Hand-over after the visit to the microscope builder

They want an oil immersion objective with a built-in iris, 50x, for laboratories that switch between brightfield and darkfield on one slide. Expect 2,000 a year.

**Optics.** 50x with their 180 mm tube lens, numerical aperture 0.80 with the iris open, over an 18 mm image. The iris must close to aperture 0.5 or less. Oil of index 1.515, cover glass 0.17 mm. At least 0.15 mm must stay free between tip and cover glass.

**Mount.** Their nosepiece has the RMS thread of ISO 8038: 36 turns an inch, 55 degree flanks, major diameter 20.36 mm. Its flat face takes our shoulder. The specimen lies 34 mm below that face, within 0.05 mm, so that users can change objectives without refocusing. Neighbouring objectives leave us a diameter of 27 mm. Mass at most 100 g, for the nosepiece's click stop.

**Handling.** Users set the iris with two fingers, without looking. The full range should take no more than a quarter turn, at 5 to 30 N mm, and stay where it is left. Someone will twist it hard against its end: allow 1 N m. Screwing the objective in and out, at up to 0.4 N m, must not load the iris.

**Surroundings.** Indoors, 10 to 40 C. The tip stands in oil and is wiped with tissue and a little ethanol. It is never soaked. Oil must not creep in past the front. They want to clean or replace the outer parts without upsetting the optical adjustment.

**Cost.** Works cost below 400 euros, glass included. The price won't carry lens mounts that are each fitted to a few microns.

**Our side.** We are a precision turning shop for optical barrels. We buy all glass finished. Our smallest milling cutter is 1 mm, and there is one bench for optical adjustment.

## Design

The tube lens fixes the focal length: 180 / 50 = 3.6 mm. At aperture 0.80 the parallel bundle behind the glass is 2 × 3.6 × 0.80 = 5.76 mm wide, so nothing behind the lenses may be narrower. Aperture 0.5 means an iris of 3.6 mm or less. In oil the cone has a half angle of asin(0.80 / 1.515) = 32 degrees, and a flat front face takes it in unbent.

I use five bought lenses: a domed front lens in BK7, a meniscus in SK16, two SF4/FK5 doublets for colour and spherical error, and a rear meniscus in SF1 against field curvature.

**Where the iris can stand**

The best place is the rear focal plane, which I estimate 11.2 mm above the tip. That is inside the glass. The roomy place is the rear spigot, some 24 mm further up. But a point at the edge of an 18 mm image sends its bundle up at 0.18 / 3.6 = 0.05 rad, so up there it would be 1.2 mm off centre and the iris would cut it lopsidedly. Right behind the last lens, 4.8 mm from the focal plane, the shift is 0.24 mm. The iris goes there.

Six leaves lie between a fixed cup with radial slots and a turning ring with pivot holes. When the ring turns 60 degrees, each leaf swings about 30 and the opening narrows from 6.4 to 2.0 mm. The fixed bore of 6.3 mm sets the open size.

**One bore for all the glass**

Lenses seated straight in a stepped barrel would need every step true to the others, with no adjustment left. I put each lens in its own cell, and all cells in one 15.0 mm bore. The cost aim rules out fitting each cell to a few microns, so four have 0.03 mm of play. The lower doublet's cell has 0.2 mm and can be pushed 0.1 mm each way through three holes in the body until it cancels the others' errors on a star image. I expect to need about 0.04 mm of that.

The nose could clamp the stack from below, but then removing it for cleaning would undo the adjustment. Instead a nut at the rear clamps everything onto a lip in the body, 0.8 mm thick. Bore, lip, shoulder and RMS thread are turned in one chucking. The nose and the iris control come off without touching the stack.

Two heights stay open until assembly. The front spacer, nominally 1.3 mm, is faced to set the first air gap. A brass shim under the front cell, nominally 0.2 mm, comes in steps of 0.01 and sets the focus height. The shoulder is 33.6 mm above the tip; 0.23 mm of oil and 0.17 of cover glass make up the 34.

**A twist that must not reach the leaves**

A long sleeve is easy to find by touch, so the sleeve is the control. It is 22 mm in diameter and runs on the body. A drive rod stands on the turning ring, passes through a slot in the body and ends in a keyway in the sleeve.

If the leaves were the end stop, 1 N m on six pins at 4.3 mm radius would be at least 39 N each. A leaf's arc bulges 2.65 mm from the line between its pins, so 39 N along that line already bends it with 103 N mm. In strip 0.05 mm thick and 2.2 wide that is over 2,500 MPa, and the leaf would stay bent. So the flat ends of the body's slot stop the rod, close to where the sleeve pushes it. The push is about 108 N at 9.3 mm radius; the slot's end bears about 1.15 mm further in. The 2.45 mm shank then sees about 124 N mm, or 86 MPa. The slot's end pushes back with 1000 / 8.15 = 123 N, and the difference of 15 N, at 5.7 mm, bends the rod's M1.6 joint on the ring with up to about 90 N mm.

To hold a setting I use friction without clicks. A washer of spring strip, bent once across its middle, sits 1.0 mm high between nose and sleeve and presses the sleeve up against the body's flange. I estimate 5.5 N. With a friction of 0.12 at two faces of about 9.5 and 9.9 mm radius, that gives 13 N mm. A washer with several shallow waves would spring back flat in hard strip; a single bend on a 3.2 mm radius keeps its shape.

For screwing in, the body carries a raised ring of 24 mm above the sleeve. The hand's torque goes from ring to thread and bypasses the iris.

**Oil at one end**

The front cell is stainless 304, because it stands in oil and is wiped. Its rim is burnished over the lens's bevel, with epoxy behind it, and the glass lies 0.05 mm behind the steel. An FKM O-ring, 12 x 1, seals the cell's 12.2 mm neck against the nose. The gland is 0.8 mm deep, so the cord is squeezed by a fifth.

A sprung tip would protect slides. It needs one more closely fitted tube round the stack. A 1.5 mm wall would take 24 mm to the full 27, and the cost aim speaks against another close fit. I leave it out.

**Making 2,000**

Body, sleeve, nose, the other four cells, rings and nut are turned from free-cutting brass. Threads get reliefs for the tool. The iris slots are 1.2 mm wide, for the 1 mm cutter. The brass cells, spacers, iris rings and nut are blackened; sleeve and nose are chromed, with fits and threads masked. The grip ring's chrome isn't in the model yet. An aluminium sleeve would save about 11 g, but the mass limit doesn't ask for it.

The 12,000 leaves a year justify a small die, and the 24,000 leaf pins are cold headed. The washer and the shim are laser cut from strip. Lenses, O-ring and the M1.2 index screw are bought.

**Assembly**

1. Cement the lenses into their cells, and burnish the front rim.
2. Rivet the pins to the leaves, weave the leaves between the rings and screw on the iris cover.
3. Load shim, cells, front spacer and iris from the rear. Start the index screw in its notch, then add rear spacer and nut.
4. Choose shim and spacer, centre the lower cell, and tighten nut and index screw. The one bench faces about eight a working day, so this step must be timed.
5. Screw in the drive rod. Slide on the greased sleeve, washer and O-ring, then screw on the nose, which covers the centring holes.
6. Screw in the rear stop and test.

**Check against the brief**

- *50x:* 180 / 3.6 by calculation; to be tested.
- *Aperture 0.80 over 18 mm:* met on the axis, open at the edge. The narrowest opening behind the lenses is 6.3 mm for a 5.76 mm bundle. Towards the edge the bundle leans outwards: at the top of the rear stop it is 1.4 mm off centre and reaches 4.28 mm from the axis, where a bore as narrow as the iris's would clip it at 3.15. The iris cover would clip it too, so a wider stop alone wouldn't do. The bores therefore widen with height. The bundle reaches 3.11 mm from the axis in the fixed ring, 3.36 in the turning ring and 3.51 in the iris cover; the radii there are 3.15, 3.4 and 3.6, and 4.4 in the rear stop. The drive rod ends 3.4 mm from the axis, clear of the bundle, which leaves its M1.6 joint 1.6 mm of thread. The fixed ring's 0.04 mm of room rests on an estimate and the lens cells aren't checked, so edge rays must be traced through all bores.
- *Closing to 0.5:* met; 2.0 mm is aperture 0.28.
- *Free distance:* met, 0.23 mm against 0.15.
- *Mount:* 20.24 mm thread for the nosepiece's 20.36; met.
- *Focus height:* 34.0 mm nominal, set by the shim; to be tested on each piece.
- *Diameter:* met, 24 mm of 27.
- *Mass:* met at 89 g of 100, though heavy for an objective of this size.
- *Iris travel:* met, 60 degrees of 90.
- *Iris effort and holding:* 13 N mm, perhaps 9 to 20 over the tolerances; to be tested.
- *1 N m at the stop:* to be tested. The rod's shank bears it; its M1.6 joint on the ring, the brass keyway and the slot's end have to prove it. On the 1.17 mm thread core alone, 90 N mm is 570 MPa, so the rod's hardness and preload must be set first. In one direction such a twist unscrews the objective first, as it is seated with 0.4 N m at most. That stays open: it needs a drive that slips before the objective unscrews.
- *Screwing in without loading the iris:* met when the grip ring is held. Turning the sleeve instead loads the drive rod, so the ring must be the easier grip. Whether fingers can put 0.4 N m on a smooth ring 2.1 mm high is to be tested; if not, it needs a knurl.
- *Service without readjustment:* met for nose, washer and sleeve, as the nut holds the stack alone. The grip ring is part of the body and the front cell part of the stack, so both can only be cleaned in place.
- *Oil, ethanol, 10 to 40 C:* seals to be tested.
- *Cost:* not costed; glass, parts and bench time must be summed against 400 euros.

Three more faults remain open. The field is curved by an estimated 3 microns at the edge, so centre and edge are not sharp together; the lenses must be recalculated. The tip doesn't yield if it is driven into a slide; a spring, or a stop on the stand, is to be agreed with the builder. The rear and the gap under the sleeve are unsealed; the gap needs a seal, as oil there could reach the iris.

design.py (build123d, millimetres) builds the pieces and their assembly, and ends with product, the parts list, where each made piece names the folder of its shop programs. Its other words: bodies: what moves as one, the first standing still; joins: how the copies of a body hold; joints: a tree, each at 0 in the pose drawn; holds_by: the pair that keeps a setting, or hand, or load; stops: copies that meet at the end of a range; loops: pins that close a linkage; order: each copy with the way it comes from, and how far; show: about six seconds of the product at work; stands: false if it is held, hung or bolted down; mounted: what a wall, door or bench holds; along: threaded on before the wire is fixed; part_of: the larger machine; yearly: how many are made in a year; spec: the ratings, loads, sizes and flows of such a product.

FILE: design.py
"""50x / 0.80 oil immersion objective with iris, standing on its tip with the iris open."""
import math

from build123d import *

# A turned outline is a list of (diameter, height) from the bottom up, in the piece's own frame.

# Heights above the tip
SHOULDER_Z = 33.6       # 34 to the specimen, less 0.17 of cover glass and 0.23 of oil
SLEEVE_Z = 11.1         # lower rim of the sleeve
NOSE_TOP = SLEEVE_Z - 0.15          # under the sleeve's rim
RIM_Z = 2.6             # lower rim of the nose
NOSE_Z = 1.0            # end of the nose's cone
END_Z, LIP_Z = 3.2, 4.0             # the body's end, and the top of its lip, on which the nut clamps the whole stack
FLANGE_Z, FRONT_SPACER_Z, MENISCUS_FLANGE_Z = 4.2, 5.0, 6.3                   # the front cell's flange lies on the focus shim
LOWER_CELL_Z, UPPER_CELL_Z, REAR_CELL_Z, IRIS_Z = 7.1, 9.3, 12.3, 14.7
NUT_Z = 31.3

# Fits and fine threads
PITCH = 0.5             # of all threads between the barrel's pieces
LEAD = 0.35             # chamfer at a thread's start
RELIEF_W, RELIEF_DROP = 1.2, 0.8    # thread relief: width, and depth on the diameter
EDGE = 0.15             # broken edge
RUN = 0.05              # play of what turns
BORE_D = 15.0           # centres the whole stack
CELL_D = BORE_D - 0.03
SLIDING_CELL_D = BORE_D - 0.2       # the lower cell is pushed sideways until the coma is gone, then locked by the nut
CEMENT = 0.04           # play of a lens in its seat, filled with epoxy that bears oil and ethanol

# Body; its origin is the middle of the shoulder
RMS_D, RMS_PITCH, RMS_ANGLE = 20.24, 0.706, 55      # RMS objective thread, ISO 8038
RMS_FROM, RMS_TO = 1.75, 3.85
NECK_D, NECK_H = 18.6, 1.1
PILOT_D, PILOT_FROM, SPIGOT_H = 18.8, 4.25, 5.0
SHOULDER_D, SHOULDER_FACE_D, SHOULDER_BEVEL = 22.5, 22.1, 0.55
RING_D, RING_TOP, RING_BOTTOM, RING_BLEND = 24.0, -2.0, -4.1, 0.4
FLANGE_D, FLANGE_BOTTOM = 22.2, -5.7
SLEEVE_BORE, NOSE_THREAD, REAR_THREAD = 18.0, 17.5, 16.0
JOURNAL_D = SLEEVE_BORE - RUN
REAR_CORE = REAR_THREAD - 1.08 * PITCH              # the cell bore's lead-in starts from it
JOURNAL_END, COLLAR_H = SLEEVE_Z - SHOULDER_Z, 1.2  # the journal ends in a collar that centres the wave washer
BODY_END, LIP_TOP, LIP_BORE = END_Z - SHOULDER_Z, LIP_Z - SHOULDER_Z, 12.4
CENTRING_D, CENTRING_Z, CENTRING_ANGLES = 1.0, UPPER_CELL_Z - 0.6, (60, 180, 300)     # for pushers; the nose covers them afterwards
NOSE_THREAD_END = CENTRING_Z - CENTRING_D - SHOULDER_Z      # a long relief takes the centring holes
STOP_SEAT_D, STOP_SEAT = 17.1, 4.4
REAR_THREAD_END = NUT_Z - 0.6 - SHOULDER_Z          # the nut has thread to spare

# Sleeve and nose
SLEEVE_D, SLEEVE_H = 22.0, SHOULDER_Z + FLANGE_BOTTOM - SLEEVE_Z
SEAM_D, SEAM_H = 21.4, 0.25                         # the step that runs on the body's flange leaves a seam
GROOVE_AT, GROOVE_W, GROOVE_D = 3.2, 0.9, 21.4      # turned ring groove
POCKET_D, POCKET_H = 20.4, 0.85                     # room for the wave washer, in the lower end
KEYWAY_W, KEYWAY_TO, KEYWAY_AT = 2.5, 10.0, 5.8     # takes the drive rod's end; blind, so that the washer's seat is whole
RECESS_D, RECESS_W = 20.2, 1.0                      # the keyway runs out in it
NOSE_D, TIP_NECK_D = 21.0, 12.2

# Oil seal: an O-ring 12 x 1 between the front cell's neck and the nose, squeezed by a fifth
SEAL_BORE, SEAL_CORD, GLAND_H = 12.0, 1.0, 1.3
GLAND_D = TIP_NECK_D + 2 * 0.8 * SEAL_CORD

# Wave washer: the friction spring that keeps the iris set
WASHER_ID, WASHER_OD, WASHER_T = 17.8, 20.1, 0.4    # a saddle, bent across its middle: two crests run on the sleeve, two ends stand on the nose
CREST_R = 8 * WASHER_T                              # tight enough for the hard strip to keep its bend
WASHER_FREE = 7.5                                   # degrees that it is bent further than it sits
WASHER_H = SLEEVE_Z + POCKET_H - NOSE_TOP
WASHER_SLOPE = math.degrees(math.atan2(WASHER_H - WASHER_T, WASHER_OD / 2))

# Lenses: diameter, clear opening of the cell, height of the lower vertex, thickness, lower and upper radius
# (positive when the centre lies above, 0 when flat). Together an achromat of f = 3.6 at NA 0.80.
FRONT_LENS = dict(d=4.4, clear=3.6, z=0.05, t=2.55, lower=0, upper=-2.6, bevel=0.35)      # set back behind the steel tip
MENISCUS = dict(d=5.8, clear=5.2, z=3.0, t=1.7, lower=-8.2, upper=-4.25)
LOWER_DOUBLET = dict(d=7.6, clear=7.0, z=4.9, t=4.1, lower=41.0, upper=-7.5)      # flint 1.9 thick under crown, joined at R13, drawn as one
UPPER_DOUBLET = dict(d=7.6, clear=7.0, z=9.2, t=2.8, lower=15.4, upper=-15.6)     # flint 0.8 thick under crown, joined at R8.8, drawn as one
REAR_MENISCUS = dict(d=7.6, clear=6.3, z=12.2, t=1.2, lower=9.35, upper=6.4)
TIP_D = 6.0                                         # flat that stands in the oil
SEAT_ANGLE = 50                                     # of the cone that backs the front lens's dome
NEST_D, NEST_TOP_D, NEST_GAP = 7.4, 10.0, 0.3       # the meniscus cell's cone hangs in the front cell
MENISCUS_CELL_Z = 2.5
HOLLOW_D, HOLLOW_H = 8.2, 2.9                       # room round the lower doublet
SPACER_BORE, SHIM_D = 13.0, 14.4

# Iris: 60 degrees of the sleeve close it from 6.4 to 2.0
TRAVEL, LEAVES = 60, 6
PIN_CIRCLE, LEAF_SPAN, LEAF_W, LEAF_T = 4.3, 135, 2.2, 0.05
LEAF_TILT = 2                                       # the woven leaves flex over each other; drawn flat and aslant
PIN_HOLE, PIN_PLAY, PIN_H, PIVOT_H = 1.2, 0.08, 1.0, 1.1      # a pin stays 0.5 deep wherever its leaf lies
PIN_D = PIN_HOLE - PIN_PLAY
RIVET_D, RIVET_HEAD_D, RIVET_HEAD_H = 0.7, 0.95, 0.04         # the pin's spigot, and the flat head that it is riveted to
RIVET_PLAY = 0.1                                    # of the spigot in the leaf's hole, until riveting swells it
IRIS_BORE, FLOOR_T, SLOT_TO = 6.3, 1.1, 4.6
TURNING_BORE, COVER_BORE = 6.8, 7.2                 # wider with height: the bundle of the field's edge leans outwards
CHAMBER_D, CHAMBER_H = 11.2, 0.45                   # room of the leaves
RACE_D, TURNING_H, END_PLAY = 11.8, 4.5, 0.1        # the turning ring's seat
COVER_THREAD, COVER_H = 13.0, 3.0
RACE_AT = FLOOR_T + CHAMBER_H
COVER_AT = RACE_AT + TURNING_H + END_PLAY
FIXED_H = COVER_AT + COVER_H + 0.2
SLOT_ANGLE = -LEAF_SPAN % (360 / LEAVES)
WINDOW_L, WINDOW_W = 10.4, 3.0                      # the rod swings clear in it
INDEX_D, INDEX_PITCH, INDEX_L, INDEX_AT = 1.2, 0.25, 2.0, 0.8     # set screw that keys the fixed ring
NOTCH_W, NOTCH_FLOOR = INDEX_D + 0.1, 6.7           # the screw is tightened on its floor

# Drive rod: an M1.6 stud whose shank is tightened on the turning ring's flat; its origin is the middle of its inner end
ROD_D, ROD_L = KEYWAY_W - RUN, 6.35
ROD_THREAD, ROD_PITCH, ROD_SHOULDER = 1.6, 0.35, 2.3
RUN_OUT, RUN_OUT_D = 0.7, 1.7                      # plain length before the shoulder, and its counterbore in the ring
SOCKET_AF, SOCKET_H, CHIP_ROOM = 0.9, 1.0, 0.3      # for a hexagon key
RING_FLAT = 5.7
ROD_FROM = RING_FLAT - ROD_SHOULDER
ROD_AT = RACE_AT + TURNING_H / 2
ROD_Z = IRIS_Z + ROD_AT
ROD_OPEN = -TRAVEL / 2
SLOT_W, SLOT_HALF, SLOT_R = 3.2, 6.6, 1.0           # the body's slot; its flat ends stop the rod at any height of the stack

# Stack nut and rear stop
NUT_H, NUT_BORE = 3.0, 10.0
SPANNER_D, SPANNER_H, NUT_PCD, COVER_PCD = 1.2, 1.2, 12.8, 9.5
STOP_D, STOP_TOP_D, STOP_H, STOP_BEVEL, STOP_BORE = 16.8, 15.4, 1.2, 0.6, 8.8
STOP_THREAD_L, STOP_HOLLOW_D = 3.2, 12.0
DIMPLE_D, DIMPLE_H, DIMPLE_PCD, DIMPLE_ANGLE = 1.0, 0.6, 13.5, -72


def sag(radius, d):
    """How far a lens face lies above its vertex at diameter d."""
    return radius - math.copysign(math.sqrt(radius**2 - d**2 / 4), radius) if radius else 0


def lens_seat(lens, base):
    """Bore of a cell whose underside is at base: the seat, and the ledge that the lens's upper face bears on."""
    ledge = lens["z"] + lens["t"] + sag(lens["upper"], lens["clear"]) - base
    return [(lens["d"] + CEMENT, 0), (lens["d"] + CEMENT, ledge), (lens["clear"], ledge)]


def barrel(d, bottom, top, edge=EDGE):
    """A cylinder with both edges broken."""
    return [(d - 2 * edge, bottom), (d, bottom + edge), (d, top - edge), (d - 2 * edge, top)]


def plain_bore(d, height):
    return [(d, 0), (d, height)]


def plain_cell(lens, bottom, top, d=CELL_D):
    return barrel(d, 0, top - bottom), lens_seat(lens, bottom) + [(lens["clear"], top - bottom)]


def dome_seat(lens):
    """The front cell's bore: the bezel burnished over the lens's bevel, the seat, and the cone that touches the dome."""
    seat, face, slope = lens["d"] + CEMENT, lens["d"] - 2 * lens["bevel"], math.radians(SEAT_ANGLE)
    apex = lens["z"] + lens["t"] + lens["upper"] * (1 - 1 / math.cos(slope))
    return ([(face, 0), (face, lens["z"]), (seat, lens["z"] + (seat - face) / 2)]
            + [(d, apex - d / 2 * math.tan(slope)) for d in (seat, lens["clear"])])


# Turned outlines: (outside, bore)
BODY = (        # nose thread, relief, collar, journal, flange, raised ring, shoulder, neck, RMS thread, pilot; lip, cell bore, lead-in, rear thread, seat
    barrel(NOSE_THREAD, BODY_END, NOSE_THREAD_END + LEAD, LEAD)[:3]
    + [(NOSE_THREAD - RELIEF_DROP, NOSE_THREAD_END + RELIEF_DROP / 2), (NOSE_THREAD - RELIEF_DROP, JOURNAL_END)]
    + [(NOSE_THREAD, JOURNAL_END), (NOSE_THREAD, JOURNAL_END + COLLAR_H), (JOURNAL_D, JOURNAL_END + COLLAR_H + LEAD), (JOURNAL_D, FLANGE_BOTTOM)]
    + barrel(FLANGE_D, FLANGE_BOTTOM, 0)[:2] + [(FLANGE_D, RING_BOTTOM)]
    + barrel(RING_D, RING_BOTTOM, RING_TOP)
    + [(SHOULDER_D, RING_TOP), (SHOULDER_D, -SHOULDER_BEVEL), (SHOULDER_FACE_D, 0), (NECK_D, 0), (NECK_D, NECK_H),
       (RMS_D, RMS_FROM), (RMS_D, RMS_TO), (PILOT_D, PILOT_FROM)] + barrel(PILOT_D, 0, SPIGOT_H, 0.25)[2:],
    [(LIP_BORE, BODY_END), (LIP_BORE, LIP_TOP), (BORE_D, LIP_TOP),
     (BORE_D, REAR_THREAD_END - RELIEF_W - LEAD), (REAR_CORE, REAR_THREAD_END - RELIEF_W),
     (REAR_THREAD + 0.1, REAR_THREAD_END - RELIEF_W), (REAR_THREAD + 0.1, REAR_THREAD_END), (REAR_THREAD, REAR_THREAD_END),
     (REAR_THREAD, STOP_SEAT), (STOP_SEAT_D, STOP_SEAT), (STOP_SEAT_D, SPIGOT_H)])
SLEEVE = (      # ring groove, seam; washer pocket, running bore with its recess
    barrel(SLEEVE_D, 0, SLEEVE_H)[:2]
    + [(SLEEVE_D, GROOVE_AT), (GROOVE_D, GROOVE_AT), (GROOVE_D, GROOVE_AT + GROOVE_W), (SLEEVE_D, GROOVE_AT + GROOVE_W)]
    + barrel(SLEEVE_D, 0, SLEEVE_H - SEAM_H)[2:] + [(SEAM_D, SLEEVE_H - SEAM_H), (SEAM_D, SLEEVE_H)],
    [(POCKET_D, 0), (POCKET_D, POCKET_H), (SLEEVE_BORE, POCKET_H),
     (SLEEVE_BORE, KEYWAY_AT - RECESS_W), (RECESS_D, KEYWAY_AT - RECESS_W), (RECESS_D, KEYWAY_AT), (SLEEVE_BORE, KEYWAY_AT),
     (SLEEVE_BORE, SLEEVE_H - EDGE), (SLEEVE_BORE + 2 * EDGE, SLEEVE_H)])
NOSE_H, FLOOR_AT = NOSE_TOP - NOSE_Z, END_Z - NOSE_Z
NOSE = (        # cone, cylinder; opening, gland with its lead-in, floor that meets the body's end, relief, thread
    [(TIP_NECK_D + 0.6, 0), (NOSE_D, RIM_Z - NOSE_Z)] + barrel(NOSE_D, 0, NOSE_H)[2:],
    [(LIP_BORE, 0), (LIP_BORE, FLOOR_AT - GLAND_H), (GLAND_D, FLOOR_AT - GLAND_H), (GLAND_D, FLOOR_AT - LEAD),
     (GLAND_D + 2 * EDGE, FLOOR_AT), (NOSE_THREAD + 0.1, FLOOR_AT), (NOSE_THREAD + 0.1, FLOOR_AT + RELIEF_W),
     (NOSE_THREAD, FLOOR_AT + RELIEF_W), (NOSE_THREAD, NOSE_H)])
NEST_Z, CONE_H = MENISCUS_CELL_Z - NEST_GAP, (NEST_TOP_D - NEST_D) / 2
FRONT_CELL = (  # tip, neck, flange; lens seat, conical hollow
    [(TIP_D, 0), (TIP_NECK_D, NOSE_Z), (TIP_NECK_D, FLANGE_Z)] + barrel(CELL_D, FLANGE_Z, FRONT_SPACER_Z),
    dome_seat(FRONT_LENS) + [(FRONT_LENS["clear"], NEST_Z), (NEST_D, NEST_Z), (NEST_TOP_D + 2 * NEST_GAP, MENISCUS_CELL_Z + CONE_H),
                             (NEST_TOP_D + 2 * NEST_GAP, FRONT_SPACER_Z)])
MENISCUS_H, MENISCUS_FLANGE_AT = LOWER_CELL_Z - MENISCUS_CELL_Z, MENISCUS_FLANGE_Z - MENISCUS_CELL_Z
MENISCUS_CELL = (       # cone, flange; lens seat, hollow
    [(NEST_D, 0), (NEST_TOP_D, CONE_H), (NEST_TOP_D, MENISCUS_FLANGE_AT)] + barrel(CELL_D, MENISCUS_FLANGE_AT, MENISCUS_H),
    lens_seat(MENISCUS, MENISCUS_CELL_Z) + [(MENISCUS["clear"], MENISCUS_H - HOLLOW_H), (HOLLOW_D, MENISCUS_H - HOLLOW_H), (HOLLOW_D, MENISCUS_H)])
LOWER_CELL = plain_cell(LOWER_DOUBLET, LOWER_CELL_Z, UPPER_CELL_Z, SLIDING_CELL_D)
UPPER_CELL = plain_cell(UPPER_DOUBLET, UPPER_CELL_Z, REAR_CELL_Z)
REAR_CELL = plain_cell(REAR_MENISCUS, REAR_CELL_Z, IRIS_Z)
SHIM_T, FRONT_SPACER_H, REAR_SPACER_H = FLANGE_Z - LIP_Z, MENISCUS_FLANGE_Z - FRONT_SPACER_Z, NUT_Z - IRIS_Z - FIXED_H
FRONT_SPACER = barrel(CELL_D, 0, FRONT_SPACER_H), plain_bore(SPACER_BORE, FRONT_SPACER_H)
REAR_SPACER = barrel(CELL_D, 0, REAR_SPACER_H), plain_bore(SPACER_BORE, REAR_SPACER_H)
FIXED_RING = (  # a cup: floor, leaf chamber, race, relief, thread
    barrel(CELL_D, 0, FIXED_H),
    [(IRIS_BORE, 0), (IRIS_BORE, FLOOR_T), (CHAMBER_D, FLOOR_T), (CHAMBER_D, RACE_AT), (RACE_D, RACE_AT), (RACE_D, COVER_AT),
     (COVER_THREAD + 0.1, COVER_AT), (COVER_THREAD + 0.1, COVER_AT + RELIEF_W), (COVER_THREAD, COVER_AT + RELIEF_W), (COVER_THREAD, FIXED_H)])
TURNING_RING = barrel(RACE_D - RUN, 0, TURNING_H, 0.1), plain_bore(TURNING_BORE, TURNING_H)
IRIS_COVER = barrel(COVER_THREAD, 0, COVER_H, LEAD), plain_bore(COVER_BORE, COVER_H)
STACK_NUT = barrel(REAR_THREAD, 0, NUT_H, LEAD), plain_bore(NUT_BORE, NUT_H)
REAR_STOP = (   # thread, relief, bevelled flange; hollow, opening
    barrel(REAR_THREAD, -STOP_THREAD_L, 0, LEAD)[:2]
    + [(REAR_THREAD, -RELIEF_W), (REAR_THREAD - RELIEF_DROP, RELIEF_DROP / 2 - RELIEF_W), (REAR_THREAD - RELIEF_DROP, 0),
       (STOP_D, 0), (STOP_D, STOP_H - STOP_BEVEL), (STOP_TOP_D, STOP_H)],
    [(STOP_HOLLOW_D, -STOP_THREAD_L), (STOP_HOLLOW_D, 0), (STOP_BORE, 0), (STOP_BORE, STOP_H)])
DRIVE_ROD = (   # thread, shoulder, shank
    barrel(ROD_THREAD, 0, ROD_SHOULDER, 0.25)[:2] + [(ROD_THREAD, ROD_SHOULDER), (ROD_D, ROD_SHOULDER)] + barrel(ROD_D, 0, ROD_L, 0.1)[2:],
    plain_bore(0, ROD_L))
LEAF_PIN = (    # riveted head, spigot through the leaf, shoulder, shank
    [(RIVET_HEAD_D, -RIVET_HEAD_H), (RIVET_HEAD_D, 0), (RIVET_D, 0), (RIVET_D, LEAF_T), (PIN_D, LEAF_T), (PIN_D, LEAF_T + PIN_H)],
    [(0, -RIVET_HEAD_H), (0, LEAF_T + PIN_H)])


def turned(outside, bore):
    """The blank of a round piece: its half section, revolved."""
    with BuildPart() as blank:
        with BuildSketch(Plane.XZ):
            Polygon(*[(d / 2, z) for d, z in outside + bore[::-1]], align=None)
        revolve(axis=Axis.Z)
    return blank.part


def spanner_holes(outline, d, depth, pcd, angle=0):
    """A threaded ring with two blind holes in its top face."""
    with BuildPart() as ring:
        add(turned(*outline))
        with Locations((0, 0, outline[0][-1][1])), PolarLocations(pcd / 2, 2, angle):
            Hole(d / 2, depth)
    return ring.part


def make_body():
    with BuildPart() as body:
        add(turned(*BODY))
        fillet(body.edges().filter_by(GeomType.CIRCLE).filter_by_position(Axis.Z, RING_TOP - 0.01, RING_TOP + 0.01).sort_by(SortBy.RADIUS)[0], RING_BLEND)
        for side in (1, -1):                        # each half of the slot is cut along the rod as it stands at that end
            with BuildSketch(Plane.YZ.rotated((0, 0, side * TRAVEL / 2))):
                with Locations((side * (ROD_D - SLOT_HALF) / 2, ROD_Z - SHOULDER_Z)):
                    RectangleRounded(SLOT_HALF, SLOT_W, SLOT_R)
            extrude(amount=RING_D, mode=Mode.SUBTRACT)
        for angle, z, d in [(0, IRIS_Z + INDEX_AT, INDEX_D), *[(a, CENTRING_Z, CENTRING_D) for a in CENTRING_ANGLES]]:
            with Locations(Plane.YZ.rotated((0, 0, angle)).offset(JOURNAL_D / 2)), Locations((0, z - SHOULDER_Z)):
                Hole(d / 2, JOURNAL_D / 4)
    return body.part


def make_sleeve():
    with BuildPart() as sleeve:
        add(turned(*SLEEVE))
        with Locations((0, 0, KEYWAY_AT)):
            Box(KEYWAY_TO, KEYWAY_W, SLEEVE_H, align=(Align.MIN, Align.CENTER, Align.MIN), mode=Mode.SUBTRACT)
    return sleeve.part


def make_nose():
    return turned(*NOSE)


def make_front_cell():
    return turned(*FRONT_CELL)


def make_meniscus_cell():
    return turned(*MENISCUS_CELL)


def make_lower_cell():
    return turned(*LOWER_CELL)


def make_upper_cell():
    return turned(*UPPER_CELL)


def make_rear_cell():
    return turned(*REAR_CELL)


def make_focus_shim():
    """Chosen in steps of 0.01, so that the focus lies 34 below the shoulder."""
    return turned(plain_bore(SHIM_D, SHIM_T), plain_bore(LIP_BORE, SHIM_T))


def make_front_spacer():
    return turned(*FRONT_SPACER)


def make_rear_spacer():
    return turned(*REAR_SPACER)


def make_stack_nut():
    return spanner_holes(STACK_NUT, SPANNER_D, SPANNER_H, NUT_PCD)


def make_iris_cover():
    return spanner_holes(IRIS_COVER, SPANNER_D, SPANNER_H, COVER_PCD)


def make_rear_stop():
    return spanner_holes(REAR_STOP, DIMPLE_D, DIMPLE_H, DIMPLE_PCD, DIMPLE_ANGLE)


def make_fixed_ring():
    with BuildPart() as ring:
        add(turned(*FIXED_RING))
        with BuildSketch():                         # radial slots for the leaves' lower pins
            with PolarLocations(SLOT_TO / 2, LEAVES, SLOT_ANGLE):
                SlotCenterToCenter(SLOT_TO, PIN_HOLE)
        extrude(amount=FLOOR_T, mode=Mode.SUBTRACT)
        with BuildSketch(Plane.YZ):                 # window for the drive rod
            with Locations((0, ROD_AT)):
                SlotOverall(WINDOW_L, WINDOW_W)
        extrude(amount=CELL_D, mode=Mode.SUBTRACT)
        with BuildSketch(Plane.YZ.offset(NOTCH_FLOOR)):     # notch for the index screw, open into the window
            Rectangle(NOTCH_W, ROD_AT, align=(Align.CENTER, Align.MIN))
        extrude(amount=CELL_D, mode=Mode.SUBTRACT)
    return ring.part


def make_turning_ring():
    with BuildPart() as ring:
        add(turned(*TURNING_RING))
        with PolarLocations(PIN_CIRCLE, LEAVES, -ROD_OPEN):
            Hole(PIN_HOLE / 2, PIVOT_H)
        split(bisect_by=Plane.YZ.offset(RING_FLAT), keep=Keep.BOTTOM)
        with Locations(Plane.YZ.offset(RING_FLAT)), Locations((0, TURNING_H / 2)):
            CounterBoreHole(ROD_THREAD / 2, RUN_OUT_D / 2, RUN_OUT, RING_FLAT)
    return ring.part


def make_drive_rod():
    with BuildPart() as rod:
        add(turned(*DRIVE_ROD))
        with Locations((0, 0, ROD_L)):
            Hole(SOCKET_AF / 2, SOCKET_H + CHIP_ROOM)
        with BuildSketch(Plane.XY.offset(ROD_L)):
            RegularPolygon(SOCKET_AF / 2, 6, major_radius=False)
        extrude(amount=-SOCKET_H, mode=Mode.SUBTRACT)
    return rod.part


def polar(radius, angle):
    return radius * math.cos(math.radians(angle)), radius * math.sin(math.radians(angle))


PIVOT_END, SLOT_END = (polar(PIN_CIRCLE, 90 + side * LEAF_SPAN / 2) for side in (1, -1))


def make_leaf():
    """An arc of strip with a rivet hole in each end."""
    with BuildPart() as leaf:
        with BuildSketch():
            with BuildLine(mode=Mode.PRIVATE):
                spine = ThreePointArc(SLOT_END, (0, PIN_CIRCLE), PIVOT_END)
            SlotArc(spine, LEAF_W)
            with Locations(PIVOT_END, SLOT_END):
                Circle(RIVET_D / 2, mode=Mode.SUBTRACT)
        extrude(amount=LEAF_T)
    return leaf.part


def make_leaf_pin():
    return turned(*LEAF_PIN)


def make_wave_washer():
    """As it sits: crests on X, ends on Y."""
    with BuildPart() as washer:
        with BuildSketch(Plane.YZ):
            with BuildLine():
                reach, drop = polar(WASHER_OD, WASHER_SLOPE)
                crest = WASHER_H - WASHER_T
                FilletPolyline((-reach, crest - drop), (0, crest), (reach, crest - drop), radius=CREST_R)
                offset(amount=WASHER_T, side=Side.LEFT)
            make_face()
        extrude(amount=WASHER_OD, both=True)
        with BuildSketch():
            Circle(WASHER_OD / 2)
            Circle(WASHER_ID / 2, mode=Mode.SUBTRACT)
        extrude(amount=2 * WASHER_H, both=True, mode=Mode.INTERSECT)
    return washer.part


def make_lens(lens):
    """A bought lens, with its origin at the lower vertex. A hollow upper face ends in a flat rim, a flat lower face in a bevel."""
    r, t = lens["d"] / 2, lens["t"]
    rim = lens["clear"] / 2 if lens["upper"] > 0 else r
    lower = [(x, sag(lens["lower"], 2 * x)) for x in (0, r / 2, r)] if lens["lower"] else [(0, 0), (r - lens["bevel"], 0), (r, lens["bevel"])]
    upper = [(x, t + sag(lens["upper"], 2 * x)) for x in (rim, rim / 2, 0)]
    with BuildPart() as glass:
        with BuildSketch(Plane.XZ):
            with BuildLine():
                ThreePointArc(*lower) if lens["lower"] else Polyline(*lower)
                Polyline(lower[2], *dict.fromkeys([(r, upper[0][1]), upper[0]]))
                ThreePointArc(*upper)
                Line(upper[2], lower[0])
            make_face()
        revolve(axis=Axis.Z)
    return glass.part


def make_oil_seal():
    with BuildPart() as seal:
        Torus((SEAL_BORE + SEAL_CORD) / 2, SEAL_CORD / 2)
    return seal.part


def make_index_screw():
    """ISO 4766 M1.2 x 2: flat point 0.6, slot 0.3 x 0.5."""
    with BuildPart() as screw:
        Cylinder(INDEX_D / 2, INDEX_L, align=(Align.CENTER, Align.CENTER, Align.MAX))
        chamfer(screw.edges().sort_by(Axis.Z)[0], 0.3)
        Box(INDEX_D, 0.3, 0.5, align=(Align.CENTER, Align.CENTER, Align.MAX), mode=Mode.SUBTRACT)
    return screw.part


LEAF_Z = IRIS_Z + FLOOR_T + CHAMBER_H / 2
LEAF_ANGLES = [k * 360 / LEAVES for k in range(LEAVES)]         # where the pivots stand

if __name__ == "__main__":
    leaf, leaf_pin = make_leaf(), make_leaf_pin()
    leaf_places = [Pos(0, 0, LEAF_Z) * Rot(0, 0, a - 90 - LEAF_SPAN / 2) for a in LEAF_ANGLES]
    flat, aslant, rise = Pos(0, 0, -LEAF_T / 2), Rot(0, LEAF_TILT, 0), SLOT_END[0] * math.sin(math.radians(LEAF_TILT))
    pin_places = [Pos(*PIVOT_END, rise) * flat, Pos(*SLOT_END, -rise) * Rot(180, 0, 0) * flat]
    at_open = Rot(0, 0, ROD_OPEN)
    assembly = Compound(children=[
        Pos(0, 0, SHOULDER_Z) * make_body(),  # Body-1
        Pos(0, 0, SLEEVE_Z) * at_open * make_sleeve(),  # Sleeve-1
        Pos(0, 0, NOSE_TOP) * make_wave_washer(),  # Wave washer-1
        Pos(0, 0, NOSE_Z) * make_nose(),  # Nose-1
        Pos(0, 0, END_Z - GLAND_H / 2) * make_oil_seal(),  # Oil seal-1
        Pos(0, 0, LIP_Z) * make_focus_shim(),  # Focus shim-1
        Pos(0, 0, 0) * make_front_cell(),  # Front cell-1
        Pos(0, 0, FRONT_LENS["z"]) * make_lens(FRONT_LENS),  # Front lens-1
        Pos(0, 0, FRONT_SPACER_Z) * make_front_spacer(),  # Front spacer-1
        Pos(0, 0, MENISCUS_CELL_Z) * make_meniscus_cell(),  # Meniscus cell-1
        Pos(0, 0, MENISCUS["z"]) * make_lens(MENISCUS),  # Meniscus lens-1
        Pos(0, 0, LOWER_CELL_Z) * make_lower_cell(),  # Lower cell-1
        Pos(0, 0, LOWER_DOUBLET["z"]) * make_lens(LOWER_DOUBLET),  # Lower doublet-1
        Pos(0, 0, UPPER_CELL_Z) * make_upper_cell(),  # Upper cell-1
        Pos(0, 0, UPPER_DOUBLET["z"]) * make_lens(UPPER_DOUBLET),  # Upper doublet-1
        Pos(0, 0, REAR_CELL_Z) * make_rear_cell(),  # Rear cell-1
        Pos(0, 0, REAR_MENISCUS["z"]) * make_lens(REAR_MENISCUS),  # Rear lens-1
        Pos(0, 0, IRIS_Z) * make_fixed_ring(),  # Fixed ring-1
        *[place * aslant * flat * leaf for place in leaf_places],  # Leaf
        *[place * end * leaf_pin for place in leaf_places for end in pin_places],  # Leaf pin
        Pos(0, 0, IRIS_Z + RACE_AT) * at_open * make_turning_ring(),  # Turning ring-1
        Pos(0, 0, IRIS_Z + COVER_AT) * make_iris_cover(),  # Iris cover-1
        at_open * Pos(ROD_FROM, 0, ROD_Z) * Rot(0, 90, 0) * make_drive_rod(),  # Drive rod-1
        Pos(NOTCH_FLOOR + INDEX_L, 0, IRIS_Z + INDEX_AT) * Rot(0, 90, 0) * make_index_screw(),  # Index screw-1
        Pos(0, 0, IRIS_Z + FIXED_H) * make_rear_spacer(),  # Rear spacer-1
        Pos(0, 0, NUT_Z) * make_stack_nut(),  # Stack nut-1
        Pos(0, 0, SHOULDER_Z + STOP_SEAT) * make_rear_stop(),  # Rear stop-1
    ])


def made(name, finish="black", material="brass C360", **more):
    return {name: {"folder": name.lower().replace(" ", "_"), "material": material, "finish": finish, **more}}


def lens(name, sold_as, grams):
    return {name: {"bought": sold_as, "finish": "clear", "material": "glass", "grams": grams}}


def thread(male, d, bottom, top, pitch=PITCH):
    return {"male": male, "d": d, "pitch": pitch, "from": [0, 0, bottom], "to": [0, 0, top]}


def cross_thread(d, pitch, inner, outer, z):
    return {"male": False, "d": d, "pitch": pitch, "from": [outer, 0, z], "to": [inner, 0, z]}


def put(name, way, travel):
    return {"put": [name], "from": way, "travel": travel}


UP, DOWN, ROD_WAY = [0, 0, 1], [0, 0, -1], [*polar(1, ROD_OPEN), 0]
BLACK = "blackened steel"
CELLS = [("Front cell-1", "Front lens-1"), ("Meniscus cell-1", "Meniscus lens-1"), ("Lower cell-1", "Lower doublet-1"),
         ("Upper cell-1", "Upper doublet-1"), ("Rear cell-1", "Rear lens-1")]
LEAF_SETS = {f"leaf {k}": [f"Leaf-{k}", f"Leaf pin-{2 * k - 1}", f"Leaf pin-{2 * k}"] for k in range(1, LEAVES + 1)}
LACQUERED = [("Iris cover-1", "Fixed ring-1"), ("Drive rod-1", "Turning ring-1"), ("Index screw-1", "Body-1"),
             ("Nose-1", "Body-1"), ("Stack nut-1", "Body-1")]
RING_GRIP = [0, -RING_D / 2, SHOULDER_Z + (RING_TOP + RING_BOTTOM) / 2]
SLEEVE_GRIP = [0, -SLEEVE_D / 2, SLEEVE_Z + SLEEVE_H / 2]
IRIS_DRAG = ["Wave washer-1", ["Wave washer-1", "Sleeve-1"], ["Sleeve-1", "Body-1"], "grease"]

product = {
    "name": "50x / 0.80 oil immersion objective with iris",
    "yearly": 2000,
    "part_of": "microscope",
    "stands": False,
    "mounted": ["Body-1"],
    "pieces": {
        **made("Body", "brass", threads=[
            thread(True, RMS_D, RMS_FROM, RMS_TO, RMS_PITCH), thread(True, NOSE_THREAD, BODY_END, NOSE_THREAD_END),
            thread(False, REAR_THREAD, REAR_THREAD_END, STOP_SEAT),
            cross_thread(INDEX_D, INDEX_PITCH, BORE_D / 2, JOURNAL_D / 2, IRIS_Z + INDEX_AT - SHOULDER_Z)]),
        **made("Sleeve", "satin chrome"),
        **made("Nose", "satin chrome", threads=[thread(False, NOSE_THREAD, FLOOR_AT + RELIEF_W, NOSE_H)]),
        **made("Wave washer", "stainless steel", "stainless spring steel 301", flexible=True),
        **made("Front cell", "stainless steel", "stainless steel 304", set=True),
        **made("Meniscus cell"), **made("Lower cell"), **made("Upper cell"), **made("Rear cell"),
        **made("Focus shim", "brass", "brass C260"),
        **made("Front spacer"), **made("Rear spacer"),
        **made("Fixed ring", threads=[thread(False, COVER_THREAD, COVER_AT + RELIEF_W, FIXED_H)]),
        **made("Turning ring", threads=[cross_thread(ROD_THREAD, ROD_PITCH, TURNING_BORE / 2, RING_FLAT - RUN_OUT, TURNING_H / 2)]),
        **made("Iris cover", threads=[thread(True, COVER_THREAD, 0, COVER_H)]),
        **made("Leaf", BLACK, "stainless spring steel 301", flexible=True),
        **made("Leaf pin", BLACK, "stainless steel 304", set=True),
        **made("Drive rod", BLACK, "alloy steel 42CrMo4", threads=[thread(True, ROD_THREAD, 0, ROD_SHOULDER - RUN_OUT, ROD_PITCH)]),
        **made("Stack nut", threads=[thread(True, REAR_THREAD, 0, NUT_H)]),
        **made("Rear stop", threads=[thread(True, REAR_THREAD, -STOP_THREAD_L, -RELIEF_W)]),
        **lens("Front lens", "plano-convex lens 4.4 x 2.55, crown glass BK7 (n 1.5168, V 64.2)", 0.07),
        **lens("Meniscus lens", "positive meniscus lens 5.8 x 1.7, dense crown glass SK16 (n 1.6204, V 60.3)", 0.13),
        **lens("Lower doublet", "cemented doublet lens 7.6 x 4.1, flint SF4 (n 1.7552, V 27.6) and crown glass FK5 (n 1.4875, V 70.4)", 0.6),
        **lens("Upper doublet", "cemented doublet lens 7.6 x 2.8, flint SF4 (n 1.7552, V 27.6) and crown glass FK5 (n 1.4875, V 70.4)", 0.37),
        **lens("Rear lens", "negative meniscus lens 7.6 x 1.2, flint glass SF1 (n 1.7174, V 29.5)", 0.27),
        "Oil seal": {"bought": "ORING 12x1", "finish": "black rubber", "material": "rubber FKM"},
        "Index screw": {"bought": "slotted set screw ISO 4766 M1.2 x 2", "finish": BLACK, "material": "steel", "grams": 0.015,
                        "threads": [thread(True, INDEX_D, -INDEX_L, 0, INDEX_PITCH)]},
    },
    "bodies": {"frame": ["Body-1"], "sleeve": ["Sleeve-1"], "ring": ["Turning ring-1", "Drive rod-1"], **LEAF_SETS},
    "joins": [[glass, cell, "glue"] for cell, glass in CELLS]                                   # at the tip, a seal behind the bezel
             + [[pin, blade, "stake"] for blade, *pins in LEAF_SETS.values() for pin in pins]
             + [[*pair, "glue"] for pair in LACQUERED],
    "joints": [{"name": "iris", "type": "hinge", "on": "frame", "moves": "ring", "at": [0, 0, ROD_Z], "axis": UP, "range": [0, TRAVEL]},
               {"name": "sleeve", "type": "hinge", "on": "frame", "moves": "sleeve", "at": [0, 0, ROD_Z], "axis": UP,
                "holds_by": ["Wave washer-1", "Sleeve-1"]}]
              + [{"name": f"swing {k + 1}", "type": "hinge", "on": "ring", "moves": name, "at": [*polar(PIN_CIRCLE, a), IRIS_Z + RACE_AT], "axis": DOWN}
                 for k, (name, a) in enumerate(zip(LEAF_SETS, LEAF_ANGLES))],
    # The rod's outer end lies in the sleeve's keyway; each leaf's lower pin runs in a slot of the fixed ring.
    "loops": [{"between": ["sleeve", "ring"], "type": "slot", "at": [*polar((SLEEVE_BORE / 2 + ROD_FROM + ROD_L) / 2, ROD_OPEN), ROD_Z],
               "axis": ROD_WAY, "along": UP}]
             + [{"between": ["frame", name], "type": "slot", "at": [*polar(PIN_CIRCLE, a - LEAF_SPAN), IRIS_Z + FLOOR_T], "axis": UP,
               "along": [*polar(1, a - LEAF_SPAN), 0]} for name, a in zip(LEAF_SETS, LEAF_ANGLES)],
    "stops": [{"joint": "iris", "at": end, "between": ["Drive rod-1", "Body-1"]} for end in (0, TRAVEL)],
    "order": [
        *[{"group": cell[:-2], "steps": [{"put": [cell]}, put(glass, DOWN, 8)]} for cell, glass in CELLS],
        *[{"group": name, "steps": [{"put": [blade]}, put(upper, UP, 2), put(lower, DOWN, 2)]} for name, (blade, upper, lower) in LEAF_SETS.items()],
        {"group": "iris", "steps": [{"put": ["Turning ring-1"]}, *[put("@" + name, DOWN, 3) for name in LEAF_SETS],
                                    put("Fixed ring-1", DOWN, 9), put("Iris cover-1", UP, 4)]},
        {"put": ["Body-1"]},
        put("Focus shim-1", UP, 36),
        put("@Front cell", UP, 40),
        put("Front spacer-1", UP, 35),
        *[put("@" + cell[:-2], UP, 38) for cell, _ in CELLS[1:]],
        put("@iris", UP, 25),
        put("Index screw-1", [1, 0, 0], 8),
        put("Rear spacer-1", UP, 16),
        # With the nut snug, the lower cell is centred through the open holes; then nut and index screw are tightened for good
        put("Stack nut-1", UP, 8),
        put("Drive rod-1", ROD_WAY, 10),
        put("Sleeve-1", DOWN, 29),
        put("Wave washer-1", DOWN, 13),
        put("Oil seal-1", DOWN, 4),
        put("Nose-1", DOWN, 12),
        put("Rear stop-1", UP, 5),
    ],
    "spec": {
        "size": [RING_D, RING_D, SHOULDER_Z + STOP_SEAT + STOP_H],
        "grams": 89,
        "mates": [["Body-1", "RMS objective"]],
        "wetted": ["Front lens-1", "Front cell-1", "Oil seal-1", "Nose-1"],     # the nose only on its chromed cone
        "meets": ["immersion oil", "ethanol"],
        "range_c": [10, 40],
        "work": [{"drive": "iris", "by": "finger", "out": "swing 1", "travel": 30}],
        "loads": [{"joint": "iris", "newton_metres": 1.0}],     # a hand's full twist on the sleeve, against a stop
        "acts": [
            {"act": "lift", "mate": "storage case", "from": 0, "to": 50, "grip": "Body-1", "at": RING_GRIP,
             "by": ["weight"], "curve": [[0, 0], [1, 0.9], [50, 0.9]], "source": "worked"},
            {"act": "screw into the nosepiece", "mate": "RMS nosepiece", "from": 0, "to": 1980, "grip": "Body-1", "at": RING_GRIP,
             "by": ["thread of the nosepiece", "shoulder on the nosepiece's face"], "curve": [[0, 2], [1960, 5], [1980, 300]], "source": "estimated"},
            {"act": "close the iris", "joint": "iris", "from": 0, "to": TRAVEL, "grip": "Sleeve-1", "at": SLEEVE_GRIP, "hold": "Body-1",
             "by": IRIS_DRAG, "curve": [[0, 0], [1, 18], [3, 13], [TRAVEL - 1, 15], [TRAVEL, 30]], "source": "worked"},
            {"act": "open the iris", "joint": "iris", "from": TRAVEL, "to": 0, "grip": "Sleeve-1", "at": SLEEVE_GRIP, "hold": "Body-1",
             "by": IRIS_DRAG, "curve": [[TRAVEL, 0], [TRAVEL - 1, 20], [TRAVEL - 3, 15], [1, 13], [0, 30]], "source": "worked"},
            {"act": "wipe the oil off the tip", "mate": "lens tissue", "from": 0, "to": TIP_NECK_D, "grip": "Front cell-1", "at": [0, 0, 0],
             "hold": "Body-1", "by": ["drag of the tissue"], "curve": [[0, 0], [1, 0.3], [TIP_NECK_D, 0.3]], "source": "estimated"},
            {"act": "unscrew from the nosepiece", "mate": "RMS nosepiece", "from": 1980, "to": 0, "grip": "Body-1", "at": RING_GRIP,
             "by": ["shoulder on the nosepiece's face", "thread of the nosepiece"], "curve": [[1980, 220], [1960, 5], [0, 2]], "source": "estimated"},
        ],
    },
    "show": [{"move": {"iris": TRAVEL}, "seconds": 2}, {"move": {"iris": TRAVEL / 3}, "seconds": 2}, {"move": {"iris": 0}, "seconds": 2}],
}
